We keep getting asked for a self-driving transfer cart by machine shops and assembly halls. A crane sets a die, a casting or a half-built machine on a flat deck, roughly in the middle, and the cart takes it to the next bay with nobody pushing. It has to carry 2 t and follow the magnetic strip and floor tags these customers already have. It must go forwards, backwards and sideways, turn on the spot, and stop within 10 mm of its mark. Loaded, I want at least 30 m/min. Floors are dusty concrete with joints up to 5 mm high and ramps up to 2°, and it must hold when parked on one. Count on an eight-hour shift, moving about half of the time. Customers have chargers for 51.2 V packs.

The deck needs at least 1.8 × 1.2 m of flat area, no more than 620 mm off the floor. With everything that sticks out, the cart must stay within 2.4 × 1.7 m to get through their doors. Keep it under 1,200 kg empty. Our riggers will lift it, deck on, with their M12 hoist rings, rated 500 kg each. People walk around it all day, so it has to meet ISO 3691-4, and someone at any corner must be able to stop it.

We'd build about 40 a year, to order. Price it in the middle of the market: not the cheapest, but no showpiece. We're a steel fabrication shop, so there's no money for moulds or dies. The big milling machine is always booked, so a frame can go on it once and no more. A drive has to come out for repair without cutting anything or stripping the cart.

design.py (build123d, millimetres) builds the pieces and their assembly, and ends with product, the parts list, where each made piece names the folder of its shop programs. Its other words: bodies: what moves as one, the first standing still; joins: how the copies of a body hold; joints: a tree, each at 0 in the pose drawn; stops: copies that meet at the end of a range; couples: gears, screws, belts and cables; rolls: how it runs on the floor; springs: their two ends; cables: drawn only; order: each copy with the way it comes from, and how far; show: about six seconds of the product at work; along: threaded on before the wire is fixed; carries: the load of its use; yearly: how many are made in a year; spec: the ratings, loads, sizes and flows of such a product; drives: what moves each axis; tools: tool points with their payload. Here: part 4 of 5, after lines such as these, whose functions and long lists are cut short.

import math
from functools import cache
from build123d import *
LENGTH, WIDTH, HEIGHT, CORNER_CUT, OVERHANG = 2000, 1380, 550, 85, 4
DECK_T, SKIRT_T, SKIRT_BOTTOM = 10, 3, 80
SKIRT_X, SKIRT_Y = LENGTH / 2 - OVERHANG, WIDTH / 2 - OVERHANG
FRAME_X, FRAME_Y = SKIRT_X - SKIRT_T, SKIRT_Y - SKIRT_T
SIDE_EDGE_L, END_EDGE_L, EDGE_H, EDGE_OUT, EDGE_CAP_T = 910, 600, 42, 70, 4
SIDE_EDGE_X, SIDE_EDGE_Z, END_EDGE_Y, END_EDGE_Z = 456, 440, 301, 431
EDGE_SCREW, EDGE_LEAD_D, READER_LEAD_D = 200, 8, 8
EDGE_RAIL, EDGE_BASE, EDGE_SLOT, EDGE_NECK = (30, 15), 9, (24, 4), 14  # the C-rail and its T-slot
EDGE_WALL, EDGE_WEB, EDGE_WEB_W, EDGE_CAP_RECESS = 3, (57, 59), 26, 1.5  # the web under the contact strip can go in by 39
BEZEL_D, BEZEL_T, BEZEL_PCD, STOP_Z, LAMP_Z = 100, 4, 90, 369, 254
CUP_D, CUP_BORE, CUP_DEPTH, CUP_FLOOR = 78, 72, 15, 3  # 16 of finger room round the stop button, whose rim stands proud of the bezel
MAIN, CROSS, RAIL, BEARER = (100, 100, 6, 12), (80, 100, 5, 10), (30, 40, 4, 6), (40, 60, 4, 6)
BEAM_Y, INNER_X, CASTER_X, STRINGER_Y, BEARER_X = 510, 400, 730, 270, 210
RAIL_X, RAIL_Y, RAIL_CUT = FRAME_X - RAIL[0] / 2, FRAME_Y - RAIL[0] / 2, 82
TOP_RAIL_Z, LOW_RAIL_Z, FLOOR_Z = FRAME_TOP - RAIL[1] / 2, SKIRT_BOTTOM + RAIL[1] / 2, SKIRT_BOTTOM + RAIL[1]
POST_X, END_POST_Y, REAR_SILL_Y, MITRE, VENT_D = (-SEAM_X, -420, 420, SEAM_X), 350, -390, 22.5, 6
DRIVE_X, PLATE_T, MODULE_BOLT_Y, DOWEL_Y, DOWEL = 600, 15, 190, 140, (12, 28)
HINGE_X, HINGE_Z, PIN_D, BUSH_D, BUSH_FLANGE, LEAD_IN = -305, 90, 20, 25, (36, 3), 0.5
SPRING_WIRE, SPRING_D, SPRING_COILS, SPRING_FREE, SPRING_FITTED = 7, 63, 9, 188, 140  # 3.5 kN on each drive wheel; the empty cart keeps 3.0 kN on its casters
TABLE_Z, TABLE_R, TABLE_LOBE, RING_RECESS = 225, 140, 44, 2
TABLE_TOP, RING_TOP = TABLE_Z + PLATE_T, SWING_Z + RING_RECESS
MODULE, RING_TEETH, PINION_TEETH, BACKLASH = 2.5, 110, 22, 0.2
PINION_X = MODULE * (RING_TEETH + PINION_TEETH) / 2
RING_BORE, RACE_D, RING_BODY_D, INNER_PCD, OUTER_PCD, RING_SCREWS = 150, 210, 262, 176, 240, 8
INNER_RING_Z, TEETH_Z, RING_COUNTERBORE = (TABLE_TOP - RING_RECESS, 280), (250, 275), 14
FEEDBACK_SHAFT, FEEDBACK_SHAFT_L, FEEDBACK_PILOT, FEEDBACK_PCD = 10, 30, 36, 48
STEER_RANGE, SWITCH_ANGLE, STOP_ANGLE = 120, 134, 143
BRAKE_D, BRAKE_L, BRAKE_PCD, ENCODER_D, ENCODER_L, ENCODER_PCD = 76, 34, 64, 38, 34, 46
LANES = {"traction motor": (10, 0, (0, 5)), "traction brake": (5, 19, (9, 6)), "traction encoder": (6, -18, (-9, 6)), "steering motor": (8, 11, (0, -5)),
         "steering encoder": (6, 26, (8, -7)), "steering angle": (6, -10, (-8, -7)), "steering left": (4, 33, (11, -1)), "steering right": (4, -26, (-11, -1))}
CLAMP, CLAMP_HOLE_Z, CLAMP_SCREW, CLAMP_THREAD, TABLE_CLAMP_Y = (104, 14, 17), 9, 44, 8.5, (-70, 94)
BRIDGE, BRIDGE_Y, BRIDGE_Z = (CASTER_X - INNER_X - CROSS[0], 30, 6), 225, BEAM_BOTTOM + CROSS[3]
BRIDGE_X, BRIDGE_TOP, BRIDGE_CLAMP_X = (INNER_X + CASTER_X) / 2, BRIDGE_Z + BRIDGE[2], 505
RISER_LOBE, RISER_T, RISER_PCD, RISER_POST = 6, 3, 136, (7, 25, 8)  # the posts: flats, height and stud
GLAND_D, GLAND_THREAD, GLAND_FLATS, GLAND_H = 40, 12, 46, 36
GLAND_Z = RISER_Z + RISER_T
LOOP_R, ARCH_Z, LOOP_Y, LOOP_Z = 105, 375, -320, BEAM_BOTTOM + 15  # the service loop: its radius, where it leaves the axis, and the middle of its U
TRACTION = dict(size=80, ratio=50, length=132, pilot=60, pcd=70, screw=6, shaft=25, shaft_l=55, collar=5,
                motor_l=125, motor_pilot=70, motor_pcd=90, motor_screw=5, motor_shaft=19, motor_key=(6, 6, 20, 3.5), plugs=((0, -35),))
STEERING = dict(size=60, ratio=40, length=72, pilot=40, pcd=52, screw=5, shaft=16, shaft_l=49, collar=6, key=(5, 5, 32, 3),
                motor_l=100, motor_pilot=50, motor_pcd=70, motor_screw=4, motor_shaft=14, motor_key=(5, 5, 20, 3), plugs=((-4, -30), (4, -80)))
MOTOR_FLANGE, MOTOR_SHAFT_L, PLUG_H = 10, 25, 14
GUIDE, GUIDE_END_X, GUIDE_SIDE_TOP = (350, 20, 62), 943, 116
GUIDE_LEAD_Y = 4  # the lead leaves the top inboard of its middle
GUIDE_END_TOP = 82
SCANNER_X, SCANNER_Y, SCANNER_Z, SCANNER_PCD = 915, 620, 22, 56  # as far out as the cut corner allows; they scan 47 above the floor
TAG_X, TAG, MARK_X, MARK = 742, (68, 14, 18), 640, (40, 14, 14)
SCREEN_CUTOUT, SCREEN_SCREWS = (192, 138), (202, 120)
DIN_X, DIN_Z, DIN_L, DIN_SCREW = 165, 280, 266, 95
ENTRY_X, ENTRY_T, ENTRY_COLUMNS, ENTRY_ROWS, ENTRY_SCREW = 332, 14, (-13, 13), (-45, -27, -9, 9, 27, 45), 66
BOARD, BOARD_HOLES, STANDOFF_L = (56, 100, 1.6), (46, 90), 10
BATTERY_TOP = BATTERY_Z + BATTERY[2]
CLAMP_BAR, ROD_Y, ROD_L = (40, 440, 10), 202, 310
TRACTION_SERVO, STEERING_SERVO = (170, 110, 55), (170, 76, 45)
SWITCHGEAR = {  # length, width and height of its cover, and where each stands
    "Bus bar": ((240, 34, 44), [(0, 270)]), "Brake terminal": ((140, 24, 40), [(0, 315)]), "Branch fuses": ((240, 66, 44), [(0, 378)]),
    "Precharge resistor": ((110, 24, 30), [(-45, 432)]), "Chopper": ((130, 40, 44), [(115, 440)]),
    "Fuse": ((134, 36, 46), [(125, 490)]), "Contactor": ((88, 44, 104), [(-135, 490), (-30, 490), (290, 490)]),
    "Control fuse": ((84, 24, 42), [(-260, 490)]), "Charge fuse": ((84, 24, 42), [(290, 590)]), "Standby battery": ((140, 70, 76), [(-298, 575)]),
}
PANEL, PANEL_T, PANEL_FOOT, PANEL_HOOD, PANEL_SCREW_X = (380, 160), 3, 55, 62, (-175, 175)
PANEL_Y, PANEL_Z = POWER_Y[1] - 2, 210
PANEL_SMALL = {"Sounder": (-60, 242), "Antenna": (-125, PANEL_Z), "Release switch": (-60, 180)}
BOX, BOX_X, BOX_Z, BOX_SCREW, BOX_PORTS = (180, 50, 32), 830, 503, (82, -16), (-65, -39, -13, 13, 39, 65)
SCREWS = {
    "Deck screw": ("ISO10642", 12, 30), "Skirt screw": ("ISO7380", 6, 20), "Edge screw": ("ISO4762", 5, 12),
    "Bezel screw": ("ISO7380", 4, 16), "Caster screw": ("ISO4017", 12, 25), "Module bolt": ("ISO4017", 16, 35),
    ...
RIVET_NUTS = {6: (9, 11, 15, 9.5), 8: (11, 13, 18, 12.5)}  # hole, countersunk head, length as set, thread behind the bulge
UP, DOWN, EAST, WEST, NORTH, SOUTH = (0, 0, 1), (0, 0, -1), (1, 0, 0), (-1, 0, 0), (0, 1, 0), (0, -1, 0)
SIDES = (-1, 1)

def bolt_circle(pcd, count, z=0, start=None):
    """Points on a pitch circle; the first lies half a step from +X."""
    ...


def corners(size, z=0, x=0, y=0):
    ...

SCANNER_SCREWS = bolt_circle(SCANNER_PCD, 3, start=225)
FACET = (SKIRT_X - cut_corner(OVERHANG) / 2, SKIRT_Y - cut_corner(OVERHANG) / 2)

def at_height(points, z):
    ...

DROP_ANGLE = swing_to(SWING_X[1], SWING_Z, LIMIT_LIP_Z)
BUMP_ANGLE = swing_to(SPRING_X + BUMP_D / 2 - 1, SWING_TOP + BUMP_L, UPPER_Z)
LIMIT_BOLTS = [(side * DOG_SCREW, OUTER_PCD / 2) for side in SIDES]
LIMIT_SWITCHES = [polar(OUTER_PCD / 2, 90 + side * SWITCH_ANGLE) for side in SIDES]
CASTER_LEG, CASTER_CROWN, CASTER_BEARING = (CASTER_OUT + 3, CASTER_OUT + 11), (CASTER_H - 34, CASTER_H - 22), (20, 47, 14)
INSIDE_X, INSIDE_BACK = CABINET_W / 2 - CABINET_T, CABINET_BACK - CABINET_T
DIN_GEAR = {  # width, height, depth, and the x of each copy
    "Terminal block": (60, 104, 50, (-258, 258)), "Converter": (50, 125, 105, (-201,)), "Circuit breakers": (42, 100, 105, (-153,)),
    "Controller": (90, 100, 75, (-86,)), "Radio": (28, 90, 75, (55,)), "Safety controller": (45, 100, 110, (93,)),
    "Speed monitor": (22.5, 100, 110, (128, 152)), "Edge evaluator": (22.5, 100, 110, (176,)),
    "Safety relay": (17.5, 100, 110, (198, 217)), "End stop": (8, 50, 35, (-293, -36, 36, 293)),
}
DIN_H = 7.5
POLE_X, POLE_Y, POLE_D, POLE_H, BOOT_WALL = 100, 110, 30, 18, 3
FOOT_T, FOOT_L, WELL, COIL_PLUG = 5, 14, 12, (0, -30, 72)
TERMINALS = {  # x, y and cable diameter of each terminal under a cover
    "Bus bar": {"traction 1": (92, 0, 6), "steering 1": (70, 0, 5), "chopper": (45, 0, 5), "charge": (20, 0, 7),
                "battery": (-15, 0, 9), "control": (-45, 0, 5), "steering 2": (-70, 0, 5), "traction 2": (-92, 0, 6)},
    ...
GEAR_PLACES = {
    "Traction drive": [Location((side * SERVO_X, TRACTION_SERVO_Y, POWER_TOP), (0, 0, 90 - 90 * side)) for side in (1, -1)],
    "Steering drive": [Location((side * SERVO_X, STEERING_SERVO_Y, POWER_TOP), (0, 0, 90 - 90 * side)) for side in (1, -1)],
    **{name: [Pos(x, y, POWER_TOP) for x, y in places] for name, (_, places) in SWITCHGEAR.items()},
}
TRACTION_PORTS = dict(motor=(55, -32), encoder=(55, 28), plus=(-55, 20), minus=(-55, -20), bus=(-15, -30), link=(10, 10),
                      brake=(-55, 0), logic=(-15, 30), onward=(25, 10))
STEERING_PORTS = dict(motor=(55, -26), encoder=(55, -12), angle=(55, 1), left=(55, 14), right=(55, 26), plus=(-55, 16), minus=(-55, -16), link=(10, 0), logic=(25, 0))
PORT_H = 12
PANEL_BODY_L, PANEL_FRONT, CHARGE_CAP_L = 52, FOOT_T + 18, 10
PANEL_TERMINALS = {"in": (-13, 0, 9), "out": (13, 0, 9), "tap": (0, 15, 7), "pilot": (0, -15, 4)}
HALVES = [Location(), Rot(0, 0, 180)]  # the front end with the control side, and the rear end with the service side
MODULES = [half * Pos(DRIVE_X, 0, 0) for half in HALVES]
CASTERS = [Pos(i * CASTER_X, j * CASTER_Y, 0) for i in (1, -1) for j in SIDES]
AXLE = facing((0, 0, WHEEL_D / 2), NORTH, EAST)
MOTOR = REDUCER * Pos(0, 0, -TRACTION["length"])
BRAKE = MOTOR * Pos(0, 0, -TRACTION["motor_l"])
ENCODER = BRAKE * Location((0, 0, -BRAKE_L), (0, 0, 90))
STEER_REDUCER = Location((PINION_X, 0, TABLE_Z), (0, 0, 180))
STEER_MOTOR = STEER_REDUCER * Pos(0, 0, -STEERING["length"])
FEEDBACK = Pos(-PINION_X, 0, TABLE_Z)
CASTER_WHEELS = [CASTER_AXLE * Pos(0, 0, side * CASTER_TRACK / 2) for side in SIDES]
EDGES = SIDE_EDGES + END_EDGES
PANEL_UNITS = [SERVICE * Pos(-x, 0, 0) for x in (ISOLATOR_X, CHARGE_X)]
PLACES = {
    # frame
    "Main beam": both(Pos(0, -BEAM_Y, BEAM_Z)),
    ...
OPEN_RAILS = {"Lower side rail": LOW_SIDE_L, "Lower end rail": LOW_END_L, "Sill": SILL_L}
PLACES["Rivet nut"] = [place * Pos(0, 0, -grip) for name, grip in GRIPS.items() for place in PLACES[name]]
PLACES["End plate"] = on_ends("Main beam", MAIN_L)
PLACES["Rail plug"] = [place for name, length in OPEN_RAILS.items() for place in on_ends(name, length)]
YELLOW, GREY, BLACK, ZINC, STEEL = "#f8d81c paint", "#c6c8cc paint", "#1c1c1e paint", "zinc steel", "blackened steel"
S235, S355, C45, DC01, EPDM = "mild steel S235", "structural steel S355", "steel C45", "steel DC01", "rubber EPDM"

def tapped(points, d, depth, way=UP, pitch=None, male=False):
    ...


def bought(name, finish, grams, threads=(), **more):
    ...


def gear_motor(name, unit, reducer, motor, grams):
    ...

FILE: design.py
M22_BARREL, M22_NUT = tapped([(0, 0, 0)], 22, 16, DOWN, 1, True), tapped([(0, 0, 0)], 22, 7, DOWN, 1)
CASTER = "twin-wheel swivel caster 200 x 50, crowned polyurethane, 1800 kg"
SLEWING_RING = "four-point slewing bearing 150 x 280, sealed, 110 teeth module 2.5"
WHEEL_BEARING = "ball bearing 61920-2RS 100x140x20"
MOTOR_BRAKE = "spring-applied brake 24 V 11 W 3 N m"  # 1.5 kN at the tyre, which grips that on a friction of 0.5
ANGLE_ENCODER = "absolute multi-turn encoder 58 mm, 24 V, SSI and sin/cos, PL d"
SCREEN_UNIT = "touchscreen 7 inch 24 V 6 W"
SIDE_SAFETY_EDGE, END_SAFETY_EDGE = (f"safety edge {EDGE_H} x {EDGE_OUT} x {length} on its C-rail, ISO 13856-2, 24 V, four-core lead, trips within 8 mm, overtravel 30 mm at 400 N"
                                     for length in (SIDE_EDGE_L, END_EDGE_L))
STOP_BUTTON, KEY_SWITCH, PUSH_BUTTON, SELECTOR = (f"{kind} 22 mm with contact block, 24 V 3 A" for kind in ("emergency stop button", "key switch", "push button", "selector switch"))
CONTACT_BLOCKS = {"Corner contacts": STOP_BUTTON, "Key contacts": KEY_SWITCH, "Release contacts": KEY_SWITCH, "Button contacts": PUSH_BUTTON, "Selector contacts": SELECTOR, "Stop contacts": STOP_BUTTON}
BOUGHT = {
    **{name: {"bought": f"{standard} M{d}x{length}"} for name, (standard, d, length) in SCREWS.items()},
    "Deck screw": {"bought": "ISO10642 M12x30", "finish": YELLOW}, "Deck plug": {"bought": "ISO4026 M12x10", "finish": YELLOW},
    "Bezel screw": {"bought": "ISO7380 M4x16", "finish": ZINC}, "Dowel": {"bought": "ISO2338 {}x{}".format(*DOWEL)},
    **{name: {"bought": "ISO7380 M6x20", "finish": STEEL} for name in ("Skirt screw", "Shelf screw")},
    "Module washer": {"bought": "ISO7089 M16"}, "Jack nut": {"bought": "ISO4035 M16"}, "Switch nut": {"bought": "ISO4035 M12x1"},
    "Tie rod": {"bought": f"ROD M8x{ROD_L}"}, "Rod nut": {"bought": "ISO4032 M8"}, "Standoff": {"bought": f"STANDOFF M3x{STANDOFF_L}"},
    "Pad nut": {"bought": "CLINCH M6"}, "Rail nut": {"bought": "CLINCH M5"}, "Entry nut": {"bought": "CLINCH M5"}, "Face nut": {"bought": "CLINCH M4"},
    **{name: {"bought": f"ISO10511 M{d}"} for name, d in (("Bezel nut", 4), ("Socket lock nut", 5), ("End guide nut", 6), ("Limit plate nut", 8), ("Clamp bar nut", 8))},
    **{name: bought(f"blind rivet nut M{d}, countersunk", ZINC, grams, tapped([(0, 0, -RIVET_NUTS[d][2])], d, RIVET_NUTS[d][3]), material="cold-heading steel C10C", set=True)
       for name, d, grams in (("Rivet nut", 6, 4), ("Rod rivet nut", 8, 6))},
    "Strap washer": {"bought": "ISO7089 M6"}, "Face spacer": bought("spacer ring 4.3 x 8 x 2", ZINC, 0.6),
    "Pinion washer": bought("shaft end washer 5.3 x 24 x 2", ZINC, 7),
    "Pin shim": bought("shim washer DIN 988 20x28x1", "steel", 2.3),
    "Pin circlip": bought("circlip DIN 471 20x1.2", STEEL, 1.3, material="spring steel"),
    "Spindle circlip": bought("circlip DIN 471 100x3", STEEL, 54, material="spring steel"),
    "Edge bush": bought("rubber sleeve grommet 8 x 4", "black rubber", 1, material=EPDM),
    "Reader bush": bought("rubber sleeve grommet 8 x 4, long", "black rubber", 2, material=EPDM),
    "Rail plug": bought("ribbed tube plug 40 x 30", "black plastic", 7, material="LDPE"),
    "Cable clamp": bought("split cable clamp for eight cables, rubber lined", "black plastic", 35),
    "Grommet": bought("rubber grommet 90 x 15", "black rubber", 40, material=EPDM),
    "Ring grommet": bought("rubber grommet 116 x 13", "black rubber", 35, material=EPDM),
    "Loop grommet": bought("rubber grommet 140 x 1.5", "black rubber", 22, material=EPDM),
    "Riser post": bought("hexagon spacer M4 x 25, male and female", ZINC, 8, tapped([(0, 0, 0)], 4, RISER_POST[2], DOWN, male=True) + tapped([(0, 0, RISER_POST[1])], 4, RISER_POST[2] + 2, DOWN)),
    "Riser gland": bought("split cable gland M40x1.5 with an insert for eight cables", "black plastic", 55, tapped([(0, 0, 0)], GLAND_D, GLAND_THREAD, DOWN, 1.5, True)),
    "Gland nut": bought("gland lock nut M40x1.5", "chrome", 30, tapped([(0, 0, 0)], GLAND_D, 7, UP, 1.5)),
    "Spline plug": bought("rubber-coated end cover 32 x 7", "black rubber", 6, material="rubber NBR"),
    "Pole boot": bought("rubber battery terminal boot 30", "black rubber", 12, material=EPDM),
    "Charge cap": bought("rubber dust cap 50", "black rubber", 15, material=EPDM),
    "Static strap": bought("antistatic strap 30 x 3 x 170, conductive rubber with a copper braid core, under 1 Mohm", "black rubber", 25, material="rubber NBR"),
    "Caster plate": bought(CASTER, ZINC, 3200), "Caster fork": bought(CASTER, ZINC, 4200), "Caster core": bought(CASTER, BLACK, 3400),
    "Caster tread": bought(CASTER, "#202022 plastic", 480), "Caster bearing": bought(CASTER, "steel", 105),
    "Inner ring": bought(SLEWING_RING, "steel", 4800),
    "Geared ring": bought(SLEWING_RING, "steel", 6800, tapped(bolt_circle(OUTER_PCD, RING_SCREWS, RING_TOP), 10, 24, DOWN) + tapped(at_height(LIMIT_BOLTS, TEETH_Z[0]), 6, 16)),
    "Bearing inner ring": bought(WHEEL_BEARING, "steel", 310), "Bearing outer ring": bought(WHEEL_BEARING, "steel", 520),
    "Seal": bought("shaft seal DIN 3760 110x130x12", "black rubber", 75, material="rubber NBR"),
    "Tyre": bought("polyurethane tyre 200 x 80, cast to order on a steel band of 170 bore", "#9a5a32 plastic", 1900),
    **gear_motor("Traction", TRACTION, "planetary reducer 80, 50:1, 130 N m, 210 N m peak, splined shaft DIN 5480", "brushless servo motor 48 V 1 kW 3000 rpm", (2000, 1200, 120, 2500, 900)),
    **gear_motor("Steering", STEERING, "planetary reducer 60, 40:1, 40 N m", "brushless servo motor 48 V 400 W 3000 rpm with encoder", (700, 320, 80, 1050, 350)),
    "Brake": bought(MOTOR_BRAKE, ZINC, 800, tapped(bolt_circle(ENCODER_PCD, 2, -BRAKE_L, 0), 3, 8)), "Brake disc": bought(MOTOR_BRAKE, STEEL, 60),
    "Traction encoder": bought("hollow-shaft sin/cos encoder 38 mm, 5 V, 1024 lines, PL d", "aluminium", 100),
    "Feedback encoder": bought(ANGLE_ENCODER, "aluminium", 320, tapped(bolt_circle(FEEDBACK_PCD, 3, start=0), 4, 10, DOWN)),
    "Feedback shaft": bought(ANGLE_ENCODER, "steel", 36),
    "Limit switch": bought("inductive proximity sensor M12x1, 24 V, 4 mm", "chrome", 25, tapped([(0, 0, 0)], 12, 40, DOWN, 1, True)),
    **{f"{face} edge rail": bought(unit, "black anodised aluminium", grams, tapped([(side * EDGE_SCREW, 0, 0) for side in SIDES], 5, EDGE_BASE, NORTH), material="aluminium 6063-T6")
       for face, unit, grams in (("Side", SIDE_SAFETY_EDGE, 790), ("End", END_SAFETY_EDGE, 520))},
    **{f"{face} edge cushion": bought(unit, "#4a4c56 rubber", grams, material=EPDM) for face, unit, grams in (("Side", SIDE_SAFETY_EDGE, 850), ("End", END_SAFETY_EDGE, 560))},
    **{f"{face} edge strip": bought(unit, "black rubber", grams) for face, unit, grams in (("Side", SIDE_SAFETY_EDGE, 105), ("End", END_SAFETY_EDGE, 70))},
    **{f"{face} edge cap": bought(unit, "black rubber", 9, material=EPDM) for face, unit in (("Side", SIDE_SAFETY_EDGE), ("End", END_SAFETY_EDGE))},
    **{name: bought(STOP_BUTTON, "#d8281e plastic", 45, M22_BARREL) for name in ("Corner stop", "Panel stop")},
    **{name: bought(unit, "#2a2a2e plastic", 40, tapped([(0, 0, 0)], 22, 15, DOWN, 1)) for name, unit in CONTACT_BLOCKS.items()},
    **{name: bought("ring nut M22x1", "black plastic", 3, M22_NUT) for name in ("Lamp nut", "Socket nut", "Service nut")},
    "Lamp": bought("LED signal lamp 24 V 2 W, 54 mm", "#e6e6e8 plastic", 90, M22_BARREL),
    **{name: bought(KEY_SWITCH, "#3a3a3c plastic", 50, M22_BARREL) for name in ("Key switch", "Release switch")},
    "Red button": bought(PUSH_BUTTON, "#d8281e plastic", 25, M22_BARREL),
    "Black button": bought(PUSH_BUTTON, "black plastic", 25, M22_BARREL),
    "Selector": bought(SELECTOR, "black plastic", 28, M22_BARREL),
    "Panel socket": bought("capped service socket 22 mm, 24 V", "chrome", 35, M22_BARREL),
    "Sounder": bought("sounder 24 V 1 W, 22 mm", "black plastic", 35, M22_BARREL),
    "Antenna": bought("puck antenna 2.4 GHz", "black plastic", 60, M22_BARREL),
    "Legend plate": bought("legend plate 22 mm", "#3c3cb4 plastic", 1),
    "Screen": bought(SCREEN_UNIT, "#c4c4c6 plastic", 600, tapped(corners(SCREEN_SCREWS), 3, 5)),
    "Screen mask": bought(SCREEN_UNIT, "#2c2c30 plastic", 10), "Screen glass": bought(SCREEN_UNIT, "#9c9c9e plastic", 70),
    "Guide sensor": bought("magnetic guide sensor 350 mm, 24 V 2 W, CAN, reads at 10 to 60 mm", BLACK, 550),
    "Scanner": bought("safety laser scanner 24 V 6 W, 270 degrees, 4 m, PL d, two OSSDs, warning field, 16 field sets on a safety bus", "#2e3238 plastic", 650, tapped(SCANNER_SCREWS, 5, 13, DOWN)),
    "Tag reader": bought("RFID floor tag reader 24 V 1 W", "black plastic", 30),
    "Landmark sensor": bought("magnetic landmark sensor 24 V 0.5 W", "black plastic", 14),
    "DIN rail": bought(f"DIN rail EN 60715 35 x 7.5 x {DIN_L}", ZINC, 85, material=DC01),
    "Terminal block": bought("plug-in terminal block 60 V 16 A, DIN rail clip", "#8a8c90 plastic", 280),
    "Converter": bought("DC/DC converter 48 V to 24 V 240 W, DIN rail clip", "aluminium", 800),
    "Circuit breakers": bought("electronic circuit breaker 24 V, eight fused channels of 2 A, DIN rail clip", "#8a8c90 plastic", 220),
    "Safety controller": bought("safety controller 24 V 4 W, PL e, with OSSD inputs, a safety bus for two scanners and four safe outputs, DIN rail clip", "#e8c000 plastic", 260),
    "Speed monitor": bought("safe speed and position monitor 24 V 2 W for two encoders, DIN rail clip", "#e8c000 plastic", 130),
    "Edge evaluator": bought("safety edge evaluator 24 V 3 W for two 8.2 kohm loops, PL d, DIN rail clip", "#e8c000 plastic", 180),
    "Safety relay": bought("two-channel safety relay 24 V 2 W, four force-guided 6 A contacts and feedback, DIN rail clip", "#e8c000 plastic", 170),
    "Radio": bought("radio and WLAN receiver 24 V 3 W, DIN rail clip", "#30507a plastic", 180),
    "Controller": bought("PLC 24 V 12 W with CANopen, DIN rail clip", "#4a5560 plastic", 520),
    "End stop": bought("snap-on end stop, DIN rail clip", "#8a8c90 plastic", 12),
    "Cable entry": bought("cable entry plate with twelve clamping grommets", "black plastic", 110),
    "Corner box": bought("junction box with six M12 sockets and terminals, 24 V 4 A", "#30343a plastic", 300),
    "Battery": bought("LiFePO4 battery 51.2 V 105 Ah 5376 Wh, with BMS protection and thermistors", "#2f7d46 paint", 55000),
    "Traction drive": bought("servo drive 48 V 25 A, 60 A peak, with 24 V logic input, safe torque off, ready contact and a 24 V 1 A brake output", "#26282c paint", 1100),
    "Steering drive": bought("servo drive 48 V 12 A, 30 A peak, with 24 V logic input, safe torque off and ready contact", "#26282c paint", 620),
    "Bus bar": bought("covered bus bar 150 A, eight studs", "#2a2a2e plastic", 560),
    "Branch fuses": bought("covered MIDI fuse block 58 V with two 40 A and three 30 A fuses", "#a02820 plastic", 520),
    "Brake terminal": bought("covered terminal box 24 V 6 A with a 39 V varistor across each output", "#8a8c90 plastic", 70),
    "Contactor": bought("DC contactor 48 V 125 A with terminal cover and mirror contact, coil 24 V 8 W with varistor", "#3a3a3e plastic", 480),
    "Precharge resistor": bought("aluminium-housed resistor 10 ohm 50 W with covered terminals", "aluminium", 110),
    "Chopper": bought("braking chopper 60 V with its 3.3 ohm 100 W resistor, 1 kW peak", "aluminium", 420),
    "Fuse": bought("ANL fuse 100 A 80 V in its covered holder", "#2a2a2e plastic", 200),
    "Control fuse": bought("blade fuse 10 A 58 V in its covered holder", "#2a2a2e plastic", 55),
    "Charge fuse": bought("MIDI fuse 70 A 58 V in its covered holder", "#2a2a2e plastic", 70),
    "Standby battery": bought("sealed lead-acid standby battery 24 V 1.3 Ah with float charger and 3 A fuse", "#55585e plastic", 1300),
    "Isolator": bought("battery isolator switch 48 V 200 A with rear cover", "#c8281e plastic", 260),
    "Charge socket": bought("charge socket 58 V 80 A, keyed, with three pilot contacts and rear cover", "#55585e plastic", 190),
}

# ---------------------------------------------------------------- bodies, joints and joins


def copies(name, share=0, of=1):
    count = len(PLACES[name]) // of
    return [f"{name}-{share * count + k + 1}" for k in range(count)]


def shares(names, share=0, of=1):
    return [copy for name in names for copy in copies(name, share, of)]


def place_of(copy):
    name, _, number = copy.rpartition("-")
    return PLACES[name][int(number) - 1]


def point(place, local=(0, 0, 0)):
    return tuple(round(v, 3) for v in (place * Pos(local)).position)


def heading(place, way):
    return tuple(round(v, 5) + 0.0 for v in (place * Pos(way)).position - place.position)


def joined(name, other, how, count=1):
    """Joins each copy to the nearest copies of the other piece."""
    nearest = lambda copy: sorted(copies(other), key=lambda c: (place_of(c).position - place_of(copy).position).length)
    return [[copy, mate, how] for copy in copies(name) for mate in nearest(copy)[:count]]


def nearest_tube(copy, names):
    def off_axis(tube):
        _, y, z = (place_of(tube).inverse() * place_of(copy)).position
        return math.hypot(y, z)

    return min(shares(names), key=off_axis)


ENDS = ("front", "rear")
LINKS = {
    "swing": ["Swing plate", "Swing lug", "Swing rib", "Hinge bush", "Bump stop", "Mandrel screw", "Geared ring", "Outer ring screw", "Limit dog", "Limit bolt"],
    "turntable": ["Turntable", "Cheek", "Cheek gusset", "Inner ring", "Inner ring screw", "Stop screw", "Limit switch", "Switch nut", "Steering reducer",
                  "Steering reducer screw", "Steering motor", "Steering motor screw", "Feedback encoder", "Feedback screw", "Spindle", "Spindle screw",
                  "Spindle circlip", "Inner spacer", "Bearing inner ring", "Traction reducer", "Traction reducer screw", "Traction motor",
                  "Traction motor screw", "Brake", "Brake screw", "Traction encoder", "Encoder screw", "Gear guard", "Guard screw", "Cable guard",
                  "Riser post", "Riser plate", "Riser screw", "Riser gland", "Gland nut"],
    "wheel": ["Hub", "Tyre", "Drive cap", "Drive cap screw", "Outer spacer", "Bearing outer ring", "Seal", "Traction output", "Spline plug"],
    "traction rotor": ["Traction rotor", "Traction motor key", "Traction input", "Brake disc"],
    "pinion": ["Steering pinion", "Steering output", "Steering key", "Pinion washer", "Pinion screw"],
    "steering rotor": ["Steering rotor", "Steering motor key", "Steering input"],
    "feedback": ["Feedback pinion", "Feedback shaft", "Set screw"],
}
bodies, joints, couples, stops, springs, drives, wheels = {"frame": copies("Main beam")}, [], [], [], [], [], []


def hinge(name, on, moves, at, axis, **more):
    joints.append({"name": name, "type": "hinge", "on": on, "moves": moves, "at": at, "axis": axis, **more})


for k, (end, module) in enumerate(zip(ENDS, MODULES)):
    n, table, swing, steering = k + 1, f"{end} turntable", f"{end} swing", f"{end} steering"
    bodies |= {f"{end} {link}": shares(names, k, 2) for link, names in LINKS.items()}
    bodies[swing] += copies("Mandrel", k, 4) + copies("Ring grommet", 2 * k, 4)
    bodies[table] += shares(["Cable clamp", "Clamp screw"], k, 3) + copies("Ring grommet", 2 * k + 1, 4)
    hinge(f"{end} suspension", "frame", swing, point(module, (HINGE_X, 0, HINGE_Z)), heading(module, SOUTH), range=[DROP_ANGLE, BUMP_ANGLE])
    # The range is the controller's; the limit switches and stop screws lie beyond it.
    hinge(steering, swing, table, point(module, (0, 0, TEETH_Z[1])), UP, range=[-STEER_RANGE, STEER_RANGE])
    hinge(f"{end} traction", table, f"{end} wheel", point(module * AXLE), NORTH)
    hinge(f"{end} traction rotor", table, f"{end} traction rotor", point(module * MOTOR), NORTH)
    hinge(f"{end} pinion", table, f"{end} pinion", point(module * STEER_REDUCER), UP)
    hinge(f"{end} steering rotor", table, f"{end} steering rotor", point(module * STEER_MOTOR), UP)
    hinge(f"{end} feedback", table, f"{end} feedback", point(module * FEEDBACK), UP)
    couples += [
        {"follows": f"{end} traction rotor", "drive": f"{end} traction", "ratio": TRACTION["ratio"], "between": [f"Traction input-{n}", f"Traction output-{n}"], "unit": True},
        {"follows": f"{end} pinion", "drive": steering, "ratio": RING_TEETH / PINION_TEETH, "between": [f"Steering pinion-{n}", f"Geared ring-{n}"]},
        {"follows": f"{end} feedback", "drive": steering, "ratio": RING_TEETH / PINION_TEETH, "between": [f"Feedback pinion-{n}", f"Geared ring-{n}"]},
        {"follows": f"{end} steering rotor", "drive": f"{end} pinion", "ratio": STEERING["ratio"], "between": [f"Steering input-{n}", f"Steering output-{n}"], "unit": True},
    ]
    stops += [{"joint": f"{end} suspension", "at": DROP_ANGLE, "between": [f"Swing plate-{n}", f"Limit plate-{n}"]},
              {"joint": f"{end} suspension", "at": BUMP_ANGLE, "between": [f"Bump stop-{n}", f"Upper plate-{n}"]}]
    springs += [{"copy": copy, "from": [swing, point(place_of(copy))], "to": ["frame", point(place_of(copy), (0, 0, SPRING_FITTED))]} for copy in copies("Spring", k, 2)]
    drives += [{"joint": f"{end} traction", "by": [f"Traction motor-{n}", f"Traction rotor-{n}"], "rated": 130, "peak": 200, "speed": 360, "brake": True},
               {"joint": steering, "by": [f"Steering motor-{n}", f"Steering rotor-{n}"], "rated": 180, "peak": 300, "speed": 60}]
    wheels.append([f"{end} traction", f"Tyre-{n}"])

for k, caster in enumerate(CASTERS):
    fork = f"caster fork {k + 1}"
    bodies[fork] = copies("Caster fork", k, 4)
    hinge(f"caster swivel {k + 1}", "frame", fork, point(caster, (0, 0, CASTER_CROWN[1])), UP)
    for n, place in enumerate(CASTER_WHEELS, 2 * k):
        wheel = f"caster wheel {n + 1}"
        bodies[wheel] = shares(["Caster core", "Caster tread", "Caster bearing"], n, 8)
        hinge(wheel, fork, wheel, point(caster * place), NORTH)
        wheels.append([wheel, f"Caster tread-{n + 1}"])

# MAG fillet and flare-bevel welds; the cabinet is TIG welded.
WELDS = [
    ("Cross beam", "Main beam", 2), ("Stringer", "Cross beam", 2), ("Lifting boss", "Main beam", 1), ("Outrigger", "Main beam", 1), ("Outrigger", "Top side rail", 1),
    ("End plate", "Main beam", 1), ("Top end rail", "End plate", 2), ("Top corner rail", "Top side rail", 1), ("Top corner rail", "Top end rail", 1),
    ("Corner plate", "Lower side rail", 1), ("Corner plate", "Lower end rail", 1), ("Bearer", "Lower side rail", 2), ("Caster post", "Main beam", 1),
    ("Caster seat", "Caster post", 1), ("Caster gusset", "Caster post", 1), ("Caster gusset", "Caster seat", 1), ("Drive seat", "Cross beam", 1),
    ("Fork lug", "Upper plate", 1), ("Swing lug", "Swing plate", 1), ("Cheek", "Turntable", 1), ("Cheek gusset", "Cheek", 1), ("Cheek gusset", "Turntable", 1),
    ("Cable bridge", "Cross beam", 2), ("Cabinet roof", "Cabinet shell", 1), ("Cabinet floor", "Cabinet shell", 1), ("Cabinet jamb", "Cabinet shell", 1),
    ("Fork lug", "Fork web", 1), ("Fork web", "Upper plate", 1), ("Swing rib", "Swing plate", 1), ("Swing rib", "Swing lug", 2), ("Tow lug", "Lower end rail", 1),
]
SIDE_POSTS, END_POSTS = copies("Post")[:2 * len(POST_X)], copies("Post")[2 * len(POST_X):]
joins = [join for name, other, count in WELDS for join in joined(name, other, "weld", count)]
joins += [[post, f"{level} {rail} rail-{1 + 2 * k // len(posts)}", "weld"] for posts, rail in ((SIDE_POSTS, "side"), (END_POSTS, "end")) for k, post in enumerate(posts) for level in ("Top", "Lower")]
joins += [["Sill-1", "Lower side rail-1", "weld"], ["Sill-2", "Bearer-1", "weld"], ["Sill-2", "Bearer-2", "weld"]]
for name, other in (("Hinge bush", "Swing lug"), ("Tyre", "Hub"), ("Bearing outer ring", "Hub"), ("Seal", "Hub"), ("Spline plug", "Drive cap"),
                    ("Dowel", "Upper plate"), ("Pole boot", "Battery"), ("Charge cap", "Charge socket"),
                    ("Reader bush", "Lower side rail"), ("Pad nut", "Cabinet floor"), ("Rail nut", "Cabinet shell"), ("Entry nut", "Cabinet shell"), ("Standoff", "Cabinet shell")):
    joins += joined(name, other, "press")
joins += [[copy, ("Cabinet floor-1", "Cabinet roof-1")[k % 2], "press"] for k, copy in enumerate(copies("Face nut"))]
joins += [[bush, rail, "press"] for bush, rail in zip(copies("Edge bush"), shares(["Side edge rail", "End edge rail"]))]
joins += [[plug, shares(OPEN_RAILS)[k // 2], "press"] for k, plug in enumerate(copies("Rail plug"))]
RIVETED = ["Top side rail", "Top end rail", "Bearer", *OPEN_RAILS]
joins += [[copy, nearest_tube(copy, RIVETED), "stake"] for copy in shares(["Rivet nut", "Rod rivet nut"])]
joins += joined("Pin circlip", "Hinge pin", "snap") + joined("Spindle circlip", "Spindle", "snap")
joins += [["Face gasket-1", f"Cabinet {lid}-1", "glue"] for lid in ("roof", "floor")]
joins += [[copy, f"{('Swing plate', 'Turntable')[k % 2]}-{k // 2 + 1}", "snap"] for k, copy in enumerate(copies("Ring grommet"))]
joins += joined("Grommet", "Upper plate", "snap") + joined("Loop grommet", "Loop tray", "snap") + [join for name in DIN_GEAR for join in joined(name, "DIN rail", "snap")]

# ---------------------------------------------------------------- order of assembly


TRAVEL = {"Battery": 450, "Battery tray": 450, "Tie rod": 450, "Clamp bar": 200, "Spring": 200, "Tyre": 100, "Hinge pin": 100,
          "Outer spacer": 90, "Inner spacer": 90, "Corner plate": 150, "Cable tray": 120, "Scanner": 120, "Lamp": 80, "Rail plug": 15}


def put(names, way=UP):
    """A step for each direction; way is in the piece's own axes."""
    steps = {}
    for copy in copies(names) if isinstance(names, str) else names:
        steps.setdefault(heading(place_of(copy), way), []).append(copy)
    travel = lambda name: SCREWS[name][2] + 5 if name in SCREWS else TRAVEL.get(name, 60)
    return [{"put": some, "from": direction, "travel": travel(some[0].rpartition("-")[0])} for direction, some in steps.items()]


def bring(names, way, travel=160):
    """One step; way is in the cart's axes."""
    return [{"put": copies(names) if isinstance(names, str) else names, "from": way, "travel": travel}]


def lead(names, *moves):
    """One step of several straight moves, from the place outward."""
    return [{"put": names, "path": list(moves)}]


def group(name, steps, way, travel=160):
    return [{"group": name, "steps": steps}, {"put": [f"@{name}"], "from": way, "travel": travel}]


def frame_steps():
    return (bring(["Main beam-1"], UP) + bring("Cross beam", UP) + bring(["Main beam-2"], UP) + bring("Stringer", UP) + put("End plate") + bring("Lifting boss", DOWN)
            + bring("Drive seat", DOWN) + bring("Caster post", DOWN) + bring("Caster seat", DOWN) + put("Caster gusset", EAST) + bring("Outrigger", UP)
            + bring("Top side rail", UP) + bring("Top end rail", UP) + bring("Top corner rail", UP) + bring("Post", DOWN) + bring("Lower side rail", DOWN)
            + bring("Lower end rail", DOWN) + put("Corner plate", EAST) + bring("Bearer", DOWN) + bring(["Sill-1"], SOUTH) + bring(["Sill-2"], UP)
            + bring("Cable bridge", UP) + put("Tow lug", WEST) + put("Rail plug") + put("Rivet nut") + put("Rod rivet nut"))


def module_steps(k):
    end, module = ENDS[k], MODULES[k]
    own = lambda name, way=UP: put(copies(name, k, 2), way)
    unit = lambda way, *names: bring(shares(names, k, 2), heading(module, way))
    bearing = lambda i: bring(shares(["Bearing inner ring", "Bearing outer ring"], 2 * k + i, 4), heading(module, SOUTH))
    motor = lambda name, way: group(f"{end} {name.lower()} motor", unit(way, f"{name} motor", f"{name} rotor") + own(f"{name} motor key", EAST), heading(module, way))
    clamps = [step for copy, side in zip(copies("Cable clamp", k, 3), SIDES) for step in lead([copy], (0, 0, -10), heading(module, (0, side * 250, 0)))]
    hub = own("Hub") + own("Tyre", DOWN) + own("Seal") + bearing(0) + own("Outer spacer", DOWN) + own("Inner spacer", DOWN) + bearing(1)
    swing = (own("Swing plate") + unit(DOWN, "Swing rib") + unit(UP, "Swing lug") + own("Hinge bush", DOWN) + put(copies("Ring grommet", 2 * k, 4))
             + put(copies("Mandrel", k, 4)) + own("Bump stop") + own("Mandrel screw"))
    upper = own("Upper plate") + unit(DOWN, "Fork lug") + own("Fork web") + own("Dowel") + own("Grommet")
    steps = (own("Turntable") + unit(DOWN, "Cheek") + unit(DOWN, "Cheek gusset") + put(copies("Ring grommet", 2 * k + 1, 4)) + own("Spindle", DOWN) + own("Spindle screw")
             + unit(NORTH, "Traction reducer", "Traction output", "Traction input") + own("Traction reducer screw")
             + group(f"{end} hub", hub, heading(module, SOUTH)) + own("Spindle circlip", DOWN) + own("Drive cap", DOWN) + own("Drive cap screw") + own("Spline plug", DOWN)
             + motor("Traction", NORTH) + own("Traction motor screw") + unit(NORTH, "Brake", "Brake disc") + own("Brake screw")
             + own("Traction encoder", DOWN) + own("Encoder screw")
             + unit(DOWN, "Steering reducer", "Steering output", "Steering input") + own("Steering reducer screw") + own("Steering key", EAST)
             + motor("Steering", DOWN) + own("Steering motor screw") + unit(DOWN, "Feedback encoder", "Feedback shaft") + own("Feedback screw")
             + own("Limit switch", DOWN) + own("Switch nut") + own("Stop screw")
             + group(f"{end} slewing ring", unit(UP, "Geared ring", "Inner ring") + own("Limit dog") + own("Limit bolt"), UP) + own("Inner ring screw")
             + own("Riser post") + group(f"{end} riser", own("Riser plate") + own("Riser gland") + own("Gland nut"), UP) + own("Riser screw")
             + own("Steering pinion") + own("Pinion washer") + own("Pinion screw") + own("Feedback pinion") + own("Set screw")
             + own("Gear guard", EAST) + own("Guard screw") + clamps + bring([f"Cable guard-{k + 1}"], heading(module, SOUTH), 250)
             + lead(copies("Clamp screw", 2 * k, 6), (0, 0, -26), heading(module, (0, -250, 0))) + put(copies("Clamp screw", 2 * k + 1, 6))
             + group(f"{end} swing plate", swing, UP, 260) + own("Outer ring screw")
             + group(f"{end} upper plate", upper, UP, 360) + own("Hinge pin", DOWN) + own("Pin shim") + own("Pin circlip")
             + own("Limit plate", EAST) + own("Limit plate screw") + own("Limit plate nut")
             + own("Spring") + bring(copies("Mandrel", k + 2, 4), UP) + own("Cap spacer")
             + own("Spring cap") + own("Cap screw") + own("Jack nut") + own("Jack screw"))
    return group(f"{end} drive", steps, DOWN, 550) + own("Module washer") + own("Module bolt")


def cabinet_steps():
    face = (put("Control face") + bring(shares(["Screen", "Screen mask", "Screen glass"]), SOUTH) + put("Screen screw") + put("Legend plate")
            + put(shares(["Key switch", "Red button", "Black button", "Selector", "Panel stop", "Panel socket"]))
            + put(shares(["Key contacts", "Button contacts", "Selector contacts", "Stop contacts", "Socket nut"]), DOWN))
    steps = (put("Cabinet shell") + put("Rail nut") + put("Entry nut") + put("Standoff", DOWN)
             + group("cabinet floor", put("Cabinet floor") + put("Pad nut") + put(copies("Face nut")[::2]), DOWN)
             + group("cabinet roof", put("Cabinet roof") + put(copies("Face nut")[1::2]), UP) + put("Cabinet jamb")
             + put("DIN rail") + put("Rail screw") + put(shares(name for name in DIN_GEAR if name != "End stop")) + put("End stop")
             + put("Output board") + put("Board screw") + put("Cable entry") + put("Entry screw")
             + put("Face gasket") + put("Face spacer") + group("control face", face, SOUTH) + put("Face screw")
             + put("Cabinet pad", DOWN) + put("Shelf", DOWN) + put("Pad screw"))
    return ([{"group": "cabinet", "steps": steps}] + lead(["@cabinet"], (0, 0, 10), (0, -350, 0))
            + lead(copies("Shelf screw", 0, 2), (0, 0, 20), (0, -100, 0)) + bring(copies("Shelf screw", 1, 2), UP, 450))

def power_steps():
    panel = (put("Service panel") + put(shares(["Isolator", "Charge socket", *PANEL_SMALL])) + put("Socket screw")
             + put("Socket lock nut") + put(shares(["Service nut", "Release contacts"]), DOWN) + put("Charge cap"))
    steps = put("Power plate") + put(shares(GEAR_PLACES)) + put("Gear screw") + group("service panel", panel, UP) + put("Panel screw")
    battery = (put("Battery tray") + put("Battery tray screw") + put("Tie rod") + put("Rod nut") + put("Battery") + put("Pole boot") + put("Clamp bar") + put("Clamp bar nut"))
    screws = lead(copies("Power plate screw")[::2], (0, 0, 30), (0, -100, 0), (0, 0, 450)) + put(copies("Power plate screw")[1::2])
    return group("power plate", steps, NORTH, 480) + screws + battery


def sensor_steps():
    steps = []
    for k, end in enumerate(ENDS):
        steps += group(f"{end} guide", put([f"Guide sensor-{k + 1}"]) + put(copies("Sensor bracket", k, 2), EAST)
                       + put(copies("End guide screw", k, 2)) + put(copies("End guide nut", k, 2)), DOWN)
    return (steps + put("Bracket screw") + put(copies("Guide sensor", 1, 2), DOWN) + put("Side guide screw") + put("Scanner", DOWN) + put("Scanner screw")
            + put("Reader bush") + put(shares(["Tag reader", "Landmark sensor"]), DOWN) + put("Reader screw") + put("Static strap", EAST) + put("Strap washer") + put("Strap screw"))


def edge_steps(share):
    face = ("Side", "End")[share // 2]
    edge = lambda n: bring(shares([f"{face} edge {part}" for part in ("rail", "cushion", "strip", "cap")], n % 4, 4), heading(EDGES[n], NORTH), 60)
    return edge(2 * share) + edge(2 * share + 1) + put(copies("Edge screw", share, 4)) + put(copies("Edge bush", share, 4))


def skirt_steps():
    steps = []
    for k, end in enumerate(ENDS):
        own = lambda name, way=UP: put(copies(name, k, 2), way)
        fittings = own("Bezel") + own("Bezel screw") + own("Bezel nut") + own("Corner stop") + own("Corner contacts", DOWN) + own("Lamp") + own("Lamp nut", DOWN)
        steps += group(f"{end} skirt", own("End skirt") + fittings + edge_steps(k + 2), heading(HALVES[k], EAST), 320)
    for k, name in enumerate(("Control skirt", "Service skirt")):
        steps += group(name.lower(), put(name) + edge_steps(k), heading(HALVES[k], SOUTH))
    return steps + put("Skirt screw") + put("Deck") + put("Deck screw") + put("Deck plug")


CASTER_PARTS = ["Caster plate", "Caster fork", "Caster core", "Caster tread", "Caster bearing"]
order = (frame_steps() + bring("Caster shim", DOWN) + [step for k in range(4) for step in bring(shares(CASTER_PARTS, k, 4), DOWN)]
         + [step for k, copy in enumerate(copies("Caster screw")) for step in lead([copy], (0, 0, -26), (0, SIDES[k % 2] * 60, 0), (0, 0, -200))]
         + put("Cable tray", DOWN) + put("Cable tray screw") + bring("Corner box", UP) + put("Box screw")
         + [step for copy, side in zip(copies("Loop tray"), SIDES) for step in lead([copy], (0, 0, -100), (side * BRIDGE_X, 0, 0), (0, -WIDTH, 0))]
         + put("Loop tray screw") + bring("Loop grommet", DOWN, 60)
         + module_steps(0) + module_steps(1) + bring(copies("Cable clamp", 2, 3), UP) + put(copies("Clamp screw", 2, 3))
         + sensor_steps() + cabinet_steps() + power_steps() + skirt_steps())

# ---------------------------------------------------------------- cables
# Supply rails
#   51.2 V, 100 A: battery > fuse > isolator > contactor 1 > contactor 2 > branch fuses; battery > bus bar, the minus (25 mm2).
#       The 10 ohm precharge resistor bridges contactor 2: contactor 1 closes first, on 5 A, and contactor 2 half a second later.
#       Branch fuses: 40 A for each traction drive (6 mm2), 30 A for each steering drive and the braking chopper (4 mm2).
#   58 V, 50 A, charging: isolator > 70 A charge fuse > contactor 3 > charge socket (10 mm2). The charger feeds that contactor's coil
#       through two pilot contacts, so the socket is dead until it is plugged in; the third pilot makes the safety controller hold the cart.
#   51.2 V, 10 A: isolator > control fuse, and bus bar > left terminal block > converter; the key switch enables it.
#   24 V, 10 A, ahead of the contactors: converter > circuit breakers (1.5 mm2), and nothing else. Their eight branches trip at 2 A,
#       under the rating of every contact, box and core (0.25 mm2 at least) behind them:
#       1  safety controller, speed monitors, edge evaluator, safety relays and stop buttons, 0.7 A
#       2  controller (> radio, screen, sockets), side guide sensors, tag reader and landmark sensor, 1.1 A
#       3  corner boxes, with the scanners and end guide sensors, 0.7 A
#       4  logic of the front traction and steering drives, with their encoders and limit switches, 0.8 A
#       5  the same for the rear, 0.8 A
#       6  safety relay 1 > contactor 1's coil, and safety relay 2 > contactor 2's coil, 0.7 A
#       7  safety relays 1 and 2 in series > brake terminal, 0.9 A. Varistors, not diodes, let coils and brakes drop fast.
#       8  output board (> front lamps, rear lamps, sounder; it has no part in stopping the cart) and the standby battery's charger, 0.7 A
#       A multi-core link between the two terminal blocks shares these branches, CANopen, the sensors' signals and the switched outputs.
#   5 V, 0.2 A, from each drive's logic: its motor's encoder. Encoders, limit switches and CANopen so stay alive with the contactors open.
#   24 V, 1.3 Ah, 3 A fuse: standby battery. On a dead cart the release switch changes both brakes over from the drives' outputs
#       to this battery for an hour of towing; a further pole opens the stop circuit meanwhile.
# Loads and inputs
#   Traction motors, 25 A and 60 A peak: traction drives, by the orange 10 mm cable through each steering axis.
#   Steering motors, 11 A and 30 A peak: steering drives, by the orange 8 mm cable.
#   Brakes, 0.45 A each: brake terminal > the traction drive's brake output, by a four-core cable there and back > release switch > black 5 mm cable.
#       A drive lifts its brake only once its motor holds torque, sets it at every halt before the torque goes, and drops it on any fault,
#       with safe torque off, or without logic supply. One brake holds 1.5 kN; the laden cart pulls 1.03 kN on 2 degrees.
#   Motor encoders, feedback encoders and limit switches: their drives' inputs, green 6 mm and grey 4 mm cables.
#   Drives: 24 V logic by a red 4 mm cable from each terminal block to the traction drive, and on to the steering drive. A violet bus cable
#       and link beside it carry CANopen, two channels of safe torque off, the ready contacts, and the traction and feedback encoders' signals.
#   Speed monitors: one for each drive module, on its traction and feedback encoders; they give the safety controller speed and direction.
#   Lamps, scanners (with their safety bus) and end guide sensors: corner boxes. Side guide sensors, tag reader, landmark sensor, BMS: terminal blocks > controller.
# Emergency stop, latched (ISO 3691-4, PL d)
#   Inputs of the safety controller: the five stop buttons, the edge evaluator and the speed monitors, in two channels each, and the drives' ready contacts in series.
#       The contact strips form two loops of four, each ending in 8.2 kohm, on the edge evaluator. Buttons and edges come through the corner boxes and their trunks.
#       A drive is ready on its logic supply alone; a dead 51.2 V input, as from a blown fuse, is a fault only while it is enabled.
#   Any of them takes the torque off all four drives and drops both safety relays, so both contactors open and both brakes close.
#   The black button resets it once the mirror contacts of relays and contactors are read back. The scanners have no part in this, so it works from inside a field.
# Protective stop, which resets itself (PL d)
#   The scanners' OSSDs go to inputs of their own. The drives brake at 0.5 m/s2 and set the brakes at rest, and safe torque off follows; the contactors stay closed.
#       If the speed monitors see the ramp missed, the emergency stop takes over. When the field has been free for 2 s, the sounder warns and the cart goes on.
#   The safety controller picks the field by speed and by both steering angles. It reaches from the skirt in the direction of travel,
#       or round the corners' sweep in a turn, and 150 to each side; behind the cart there is none. A warning field of 2,000 slows the cart to 0.3 m/s.
#       Stops with 2 t, 0.25 s of delay included: on the ramp, and on the brakes down 2 degrees of dusty floor:
#           to 0.63 m/s: field 1,000; stop 555 and 805
#           to 0.3 m/s: field 400; stop 165 and 240
#   The field ahead is muted only for docking, on level floor at 0.05 m/s, with the speed monitors set to 0.07. From that the cart stops in 21 mm
#       on a dusty floor, or 25 with the 1.2 of ISO 13856-2, of the edges' 30 mm of overtravel.
#   The end guide sensors stand in the scan plane; their shadow reaches 23 past the skirt at the far corner, a third of a 70 mm leg.
# Signal and control cables are sheathed, with all their cores, and are unplugged at the drives when a module comes out;

BEND, LANE_Z, TRAY_LANE_Z, FEED_Z = 3.6, TABLE_Z - CLAMP_HOLE_Z, 431, 345  # bend radius in diameters; heights under the turntable, in the trays and to the drives
ORANGE, RED, GREEN, VIOLET, PALE, DARK = (f"{colour} rubber" for colour in ("#e8701a", "#c02018", "#2f8f46", "#6a3d9a", "#8a8c90", "#18181a"))


def laid(d, points):
    """Straight runs between the points, with a fixed bend at each corner, as places and ways."""
    points = [Vector(p) for p in points]
    ways = [(b - a).normalized() for a, b in zip(points, points[1:])]
    stations = [(points[0], ways[0])]
    for corner, before, after in zip(points[1:], ways, ways[1:]):
        reach = BEND * d * math.tan(math.radians(before.get_angle(after)) / 2)
        stations += [(corner - before * reach, before), (corner + after * reach, after)]
    return stations + [(points[-1], ways[-1])]


def on_body(body, stations):
    return [[body, [round(v, 2) for v in p], [round(v, 4) for v in way]] for p, way in stations]


def cable(d, finish, points):
    return {"d": d, "finish": finish, "through": on_body("frame", laid(d, points))}


def curve(place, way, centre, about, angle):
    """An arc from this place and way, in six steps."""
    turn = lambda vector, k: Vector(vector).rotate(Axis((0, 0, 0), about), angle * k / 6)
    return [(centre + turn(place - centre, k), turn(way, k)) for k in range(7)]


def service_loop(side, x, y, lane):
    """From above the gland, over an arch, down onto the loop tray, round a U, and back to its lane in the bridge's clamp."""
    to_middle = Vector(BRIDGE_X - DRIVE_X, LOOP_Y)
    lean = math.degrees(math.asin(LOOP_R / to_middle.length) - math.atan(to_middle.X / to_middle.Y))
    out = Vector(SOUTH).rotate(Axis.Z, side * lean)
    arch = curve(Vector(x, y, ARCH_Z), UP, Vector(side * DRIVE_X, 0, ARCH_Z) + out * LOOP_R, Vector(UP).cross(out), 90)
    landing = arch[-1][0] + out * (math.sqrt(to_middle.length ** 2 - LOOP_R ** 2) - LOOP_R) + Vector(0, 0, LOOP_Z - ARCH_Z - LOOP_R)
    turn = curve(landing, out, Vector(side * BRIDGE_X, LOOP_Y, 0), (0, 0, -side), 180 + lean)
    return arch + turn + [(Vector(lane, 0, turn[-1][0].Z), NORTH)]


def over(a, b, z):
    """From a up to this height, across, and down to b."""
    return [a, (*a[:2], z), (*b[:2], z), b]


def before(a, b, y):
    """From a out to this depth in the cabinet, across, and into b."""
    return [a, (a[0], y, a[2]), (b[0], y, b[2]), b]


def port(name, k, which):
    size, ports = (TRACTION_SERVO, TRACTION_PORTS) if name == "Traction drive" else (STEERING_SERVO, STEERING_PORTS)
    return point(GEAR_PLACES[name][k], (*ports[which], size[2] + PORT_H))


def terminal(name, which, k=0):
    x, y, _ = TERMINALS[name][which]
    return point(GEAR_PLACES[name][k], (x, y, SWITCHGEAR[name][0][2] - WELL))


def off_unit(k, which, y, z):
    """From a terminal of the isolator or the charge socket, back to y and up to z."""
    start = point(PANEL_UNITS[k], (*PANEL_TERMINALS[which][:2], WELL - PANEL_BODY_L))
    return [start, (start[0], y, start[2]), (start[0], y, z)]


def off_release(x, y, z):
    middle, level = PANEL_SMALL["Release switch"]
    return [(middle + x, PANEL_Y - PANEL_T - 48, level), (middle + x, y, level), (middle + x, y, z)]


def off_coil(k, z):
    x, y, level = point(GEAR_PLACES["Contactor"][k], COIL_PLUG)
    return [(x, y, level), (x, y - 19, level), (x, y - 19, z)]


def module_cables(k):
    """Each goes from its plug through a clamp over the tyre, up through the gland, round the service loop, through the bridge's clamp, and to its drive.

    They are torsion cables for 180 degrees a metre. From gland to bridge 1.3 m lie loose, in bends of 10 diameters or more,
    so full lock twists them by 93 degrees a metre at most; all tighter bends lie still."""
    def rising(start, lane):
        return [start, *([(*start[:2], start[2] + 20)] if lane else []), (lane, start[1], LANE_Z)]

    def sideways(start, out, lane):
        return [start, (start[0], out, start[2]), (start[0], out, LANE_Z), (lane, out, LANE_Z)]

    def from_switch(at, lane):
        return [(*at, TABLE_TOP - 48), (*at, 165), (lane, -94, 165), (lane, -94, LANE_Z)]

    plug = lambda place, unit, i: point(place, (unit["plugs"][i][0], unit["size"] / 2 + PLUG_H, unit["plugs"][i][1]))
    starts = {
        "traction motor": (ORANGE, lambda x: rising(plug(MOTOR, TRACTION, 0), x)),
        "traction brake": (DARK, lambda x: rising(point(BRAKE, (0, BRAKE_D / 2 + 8, -BRAKE_L / 2)), x)),
        "traction encoder": (GREEN, lambda x: rising(point(ENCODER, (ENCODER_D / 2 + 8, 0, 10 - ENCODER_L)), x)),
        "steering motor": (ORANGE, lambda x: sideways(plug(STEER_MOTOR, STEERING, 0), -120, x)),
        "steering encoder": (GREEN, lambda x: sideways(plug(STEER_MOTOR, STEERING, 1), -108, x)),
        "steering angle": (GREEN, lambda x: [point(FEEDBACK, (0, -44, -48)), (-PINION_X, -100, TABLE_Z - 48), (-100, -100, LANE_Z), (x, -100, LANE_Z)]),
        "steering left": (PALE, lambda x: from_switch(LIMIT_SWITCHES[0], x)),
        "steering right": (PALE, lambda x: from_switch(LIMIT_SWITCHES[1], x)),
    }
    top, side = BRIDGE_TOP + CLAMP_HOLE_Z, (1, -1)[k]
    for name, (d, lane, place) in LANES.items():
        (finish, start), (drive, which) = starts[name], name.split()
        past_clamp = TABLE_CLAMP_Y[0] + CLAMP[1] if drive == "steering" else TABLE_CLAMP_Y[1] - CLAMP[1]
        below = [point(MODULES[k], p) for p in (*start(lane), (lane, past_clamp, LANE_Z), (*place, LANE_Z), (*place, GLAND_Z + GLAND_H))]
        x = side * (BRIDGE_CLAMP_X - lane)
        end = terminal("Brake terminal", f"brake {k + 1}") if which == "brake" else port(f"{drive.capitalize()} drive", k, which)
        beyond = [(x, BRIDGE_Y - BRIDGE[1], top), (x, end[1], top), (x, end[1], FEED_Z), (*end[:2], FEED_Z), end]
        through = on_body(f"{ENDS[k]} turntable", laid(d, below)) + on_body("frame", service_loop(side, *below[-1][:2], x) + laid(d, beyond))
        yield {"d": d, "finish": finish, "through": through}


def power_cables():
    minus, fused = (lambda which, name=name: terminal(name, which) for name in ("Bus bar", "Branch fuses"))
    first, second, charging = (lambda which, k=k: terminal("Contactor", which, k) for k in range(3))

    def down_to(route, end):
        return route + [(*end[:2], route[-1][2]), end]

    def off_pole(side, z):
        return over((side * POLE_X, POLE_Y, BATTERY_TOP + POLE_H), (side * POLE_X, 200, z), 455)

    yield cable(9, RED, down_to(off_pole(1, 360), terminal("Fuse", "in")))
    yield cable(9, DARK, down_to(off_pole(-1, 300), minus("battery")))
    yield cable(9, RED, down_to(off_unit(0, "in", 540, 285), terminal("Fuse", "out")))
    yield cable(9, RED, down_to(off_unit(0, "out", 540, 330), first("in")))
    yield cable(9, RED, over(first("out"), second("in"), 275))
    yield cable(9, RED, over(second("out"), fused("feed"), 290))
    yield cable(4, RED, over(second("in tap"), terminal("Precharge resistor", "in"), 250))
    yield cable(4, RED, over(second("out tap"), terminal("Precharge resistor", "out"), 250))
    yield cable(5, RED, over(first("in tap"), terminal("Control fuse", "in"), 262))
    yield cable(7, RED, down_to(off_unit(0, "tap", 525, 370), terminal("Charge fuse", "in")))
    yield cable(7, RED, over(terminal("Charge fuse", "out"), charging("in"), 265))
    yield cable(7, RED, down_to(off_unit(1, "in", 540, 300), charging("out")))
    yield cable(7, DARK, down_to(off_unit(1, "out", 540, 315), minus("charge")))
    yield cable(4, PALE, off_unit(1, "pilot", 520, 270) + off_coil(2, 270)[::-1])
    yield cable(5, RED, over(fused("chopper"), terminal("Chopper", "plus"), 205))
    yield cable(5, DARK, over(minus("chopper"), terminal("Chopper", "minus"), 225))
    yield cable(5, DARK, down_to(off_release(10, 548, 315), terminal("Brake terminal", "release")))
    yield cable(5, RED, down_to(off_release(-10, 548, 222), terminal("Standby battery", "lead")))
    for k in range(2):
        traction, steering = f"traction {k + 1}", f"steering {k + 1}"
        yield cable(6, RED, over(port("Traction drive", k, "plus"), fused(traction), 245))
        yield cable(6, DARK, over(port("Traction drive", k, "minus"), minus(traction), 230))
        yield cable(5, RED, over(port("Steering drive", k, "plus"), fused(steering), 215))
        yield cable(5, DARK, over(port("Steering drive", k, "minus"), minus(steering), 260))
        yield cable(5, VIOLET, over(port("Traction drive", k, "link"), port("Steering drive", k, "link"), 225))
        yield cable(4, RED, over(port("Traction drive", k, "onward"), port("Steering drive", k, "logic"), 225))
        yield cable(5, DARK, over(port("Traction drive", k, "brake"), terminal("Brake terminal", f"output {k + 1}"), 215))


def box_port(k, z=BOX_Z - BOX[1] / 2 - PLUG_H):
    return BOX_X + BOX_PORTS[k], BEAM_Y + MAIN[0] / 2 + BOX[2] / 2, z


def corner_cables(i, j):
    """From the devices of one corner to its box."""
    def behind(z, depth):
        return FACET[0] - depth / math.sqrt(2), FACET[1] - depth / math.sqrt(2), z

    def into(k, z):
        return [box_port(k, z), box_port(k)]

    side_x, stop_depth, lamp_depth = box_port(1)[0], CUP_DEPTH + CUP_FLOOR + 48, CUP_DEPTH + 16
    runs = [
        (4, [(SIDE_EDGE_X, SKIRT_Y + EDGE_WEB[1], SIDE_EDGE_Z), (SIDE_EDGE_X, 635, SIDE_EDGE_Z), (side_x, 635, SIDE_EDGE_Z), *into(1, SIDE_EDGE_Z)]),
        (5, [behind(LAMP_Z, lamp_depth), behind(LAMP_Z, 85), *into(3, LAMP_Z)]),
        (5, [behind(STOP_Z, stop_depth), behind(STOP_Z, 102), behind(STOP_Z + 35, 102), *into(4, 440)]),
        (4, [(SKIRT_X + EDGE_WEB[1], END_EDGE_Y, END_EDGE_Z), (box_port(5)[0], END_EDGE_Y, END_EDGE_Z), *into(5, END_EDGE_Z)]),
    ]
    if i == j:
        runs.append((5, [(SCANNER_X, SCANNER_Y, FLOOR_Z + 18), (SCANNER_X, SCANNER_Y, 170), (box_port(2)[0], 632, 170), (box_port(2)[0], 632, 300), *into(2, 300)]))
    else:
        lead_x = GUIDE_END_X - GUIDE_LEAD_Y
        runs.append((5, [(lead_x, 0, GUIDE_END_TOP + 3), (lead_x, 0, 150), (lead_x, 470, 150), (lead_x, 470, 330), *into(2, 330)]))
    return [cable(d, DARK, [(i * x, j * y, z) for x, y, z in points]) for d, points in runs]


def gear_front(name, x=0, z=0, k=0):
    _, _, depth, places = DIN_GEAR[name]
    return places[k] + x, INSIDE_BACK - DIN_H - depth, DIN_Z + z


def cabinet_feeds():
    """Each runs along a cable tray or the floor, through a grommet of the entry plate, and to a terminal block or the radio."""
    def entering(d, finish, side, column, row, route, device=None):
        x, z = side * (ENTRY_X + ENTRY_COLUMNS[column]), DIN_Z + ENTRY_ROWS[row]
        end = device or gear_front("Terminal block", -side * (22 * column), ENTRY_ROWS[row], side > 0)
        return cable(d, finish, route + [(x, route[-1][1], z)] + before((x, 0, z), end, -542 if device else -505 - 16 * column)[1:])

    def along_tray(start, x, y):
        return [*start, (x, *start[-1][1:]), (x, y, start[-1][2])]

    def risen(start, layer=0):
        return [start, (*start[:2], TRAY_LANE_Z + 6 * layer)]

    def off_panel(name):
        x, z = PANEL_SMALL[name]
        return [(x, PANEL_Y - 16, z), *risen((x, 575, z))]

    def off_reader(x, y):
        return [(x, -RAIL_Y, SKIRT_BOTTOM), (x, -RAIL_Y, 250), (x, y, 250), (470, y, 250), (470, y + 280, 250)]

    trunk = lambda i, j: risen((i * box_port(0)[0], j * box_port(0)[1], box_port(0)[2]))
    guide = lambda j: (0, j * (FRAME_Y - RAIL[0] - GUIDE[1] / 2 - GUIDE_LEAD_Y), GUIDE_SIDE_TOP + 3)
    for k, side in enumerate((1, -1)):
        yield entering(8, PALE, side, 1, 5, along_tray(trunk(side, -1), side * 346, -350))
        yield entering(8, PALE, side, 1, 3, along_tray(trunk(side, 1), side * 350, -290))
        yield entering(7, VIOLET, side, 0, 3, along_tray(risen(port("Traction drive", k, "bus")), side * 339, -270))
        yield entering(4, RED, side, 1, 4, along_tray(risen(port("Traction drive", k, "logic"), 1), side * 343, -325))
    yield entering(5, DARK, 1, 0, 4, along_tray(risen(terminal("Brake terminal", "supply"), 1), 328, -340))
    yield entering(5, PALE, -1, 0, 2, along_tray(off_coil(0, TRAY_LANE_Z), -344, -255))
    yield entering(5, PALE, 1, 0, 1, along_tray(off_coil(1, TRAY_LANE_Z), 330, -242))
    yield entering(6, DARK, 1, 0, 2, along_tray(off_release(0, 540, TRAY_LANE_Z), 335, -255))
    yield entering(4, PALE, 1, 1, 2, along_tray(off_unit(1, "tap", 555, TRAY_LANE_Z), 326, -300))
    yield entering(4, DARK, 1, 0, 0, along_tray(off_panel("Sounder"), 322, -230))
    yield entering(4, DARK, -1, 0, 0, along_tray(off_panel("Antenna"), -317, -230), gear_front("Radio", 0, -30))
    yield entering(4, DARK, 1, 1, 1, off_reader(TAG_X, -622))
    yield entering(4, DARK, 1, 1, 0, off_reader(MARK_X, -634))
    yield entering(5, RED, -1, 0, 1, along_tray(risen(terminal("Control fuse", "out")), -331, -242))
    yield entering(5, DARK, -1, 1, 1, along_tray(risen(terminal("Bus bar", "control")), -324, -232))
    yield entering(5, VIOLET, -1, 0, 4, [(0, -POLE_Y, BATTERY_TOP + 12), (0, -POLE_Y, 425), (0, -360, 425), (-ENTRY_X - ENTRY_COLUMNS[0], -360, 425)])
    yield entering(4, DARK, -1, 1, 0, [guide(-1), (*guide(-1)[:2], 138), (-385, guide(-1)[1], 138), (-385, -340, 138)])
    yield entering(4, DARK, 1, 0, 5, along_tray([guide(1), (*guide(1)[:2], 138), *risen((250, guide(1)[1], 138))], 316, -375))
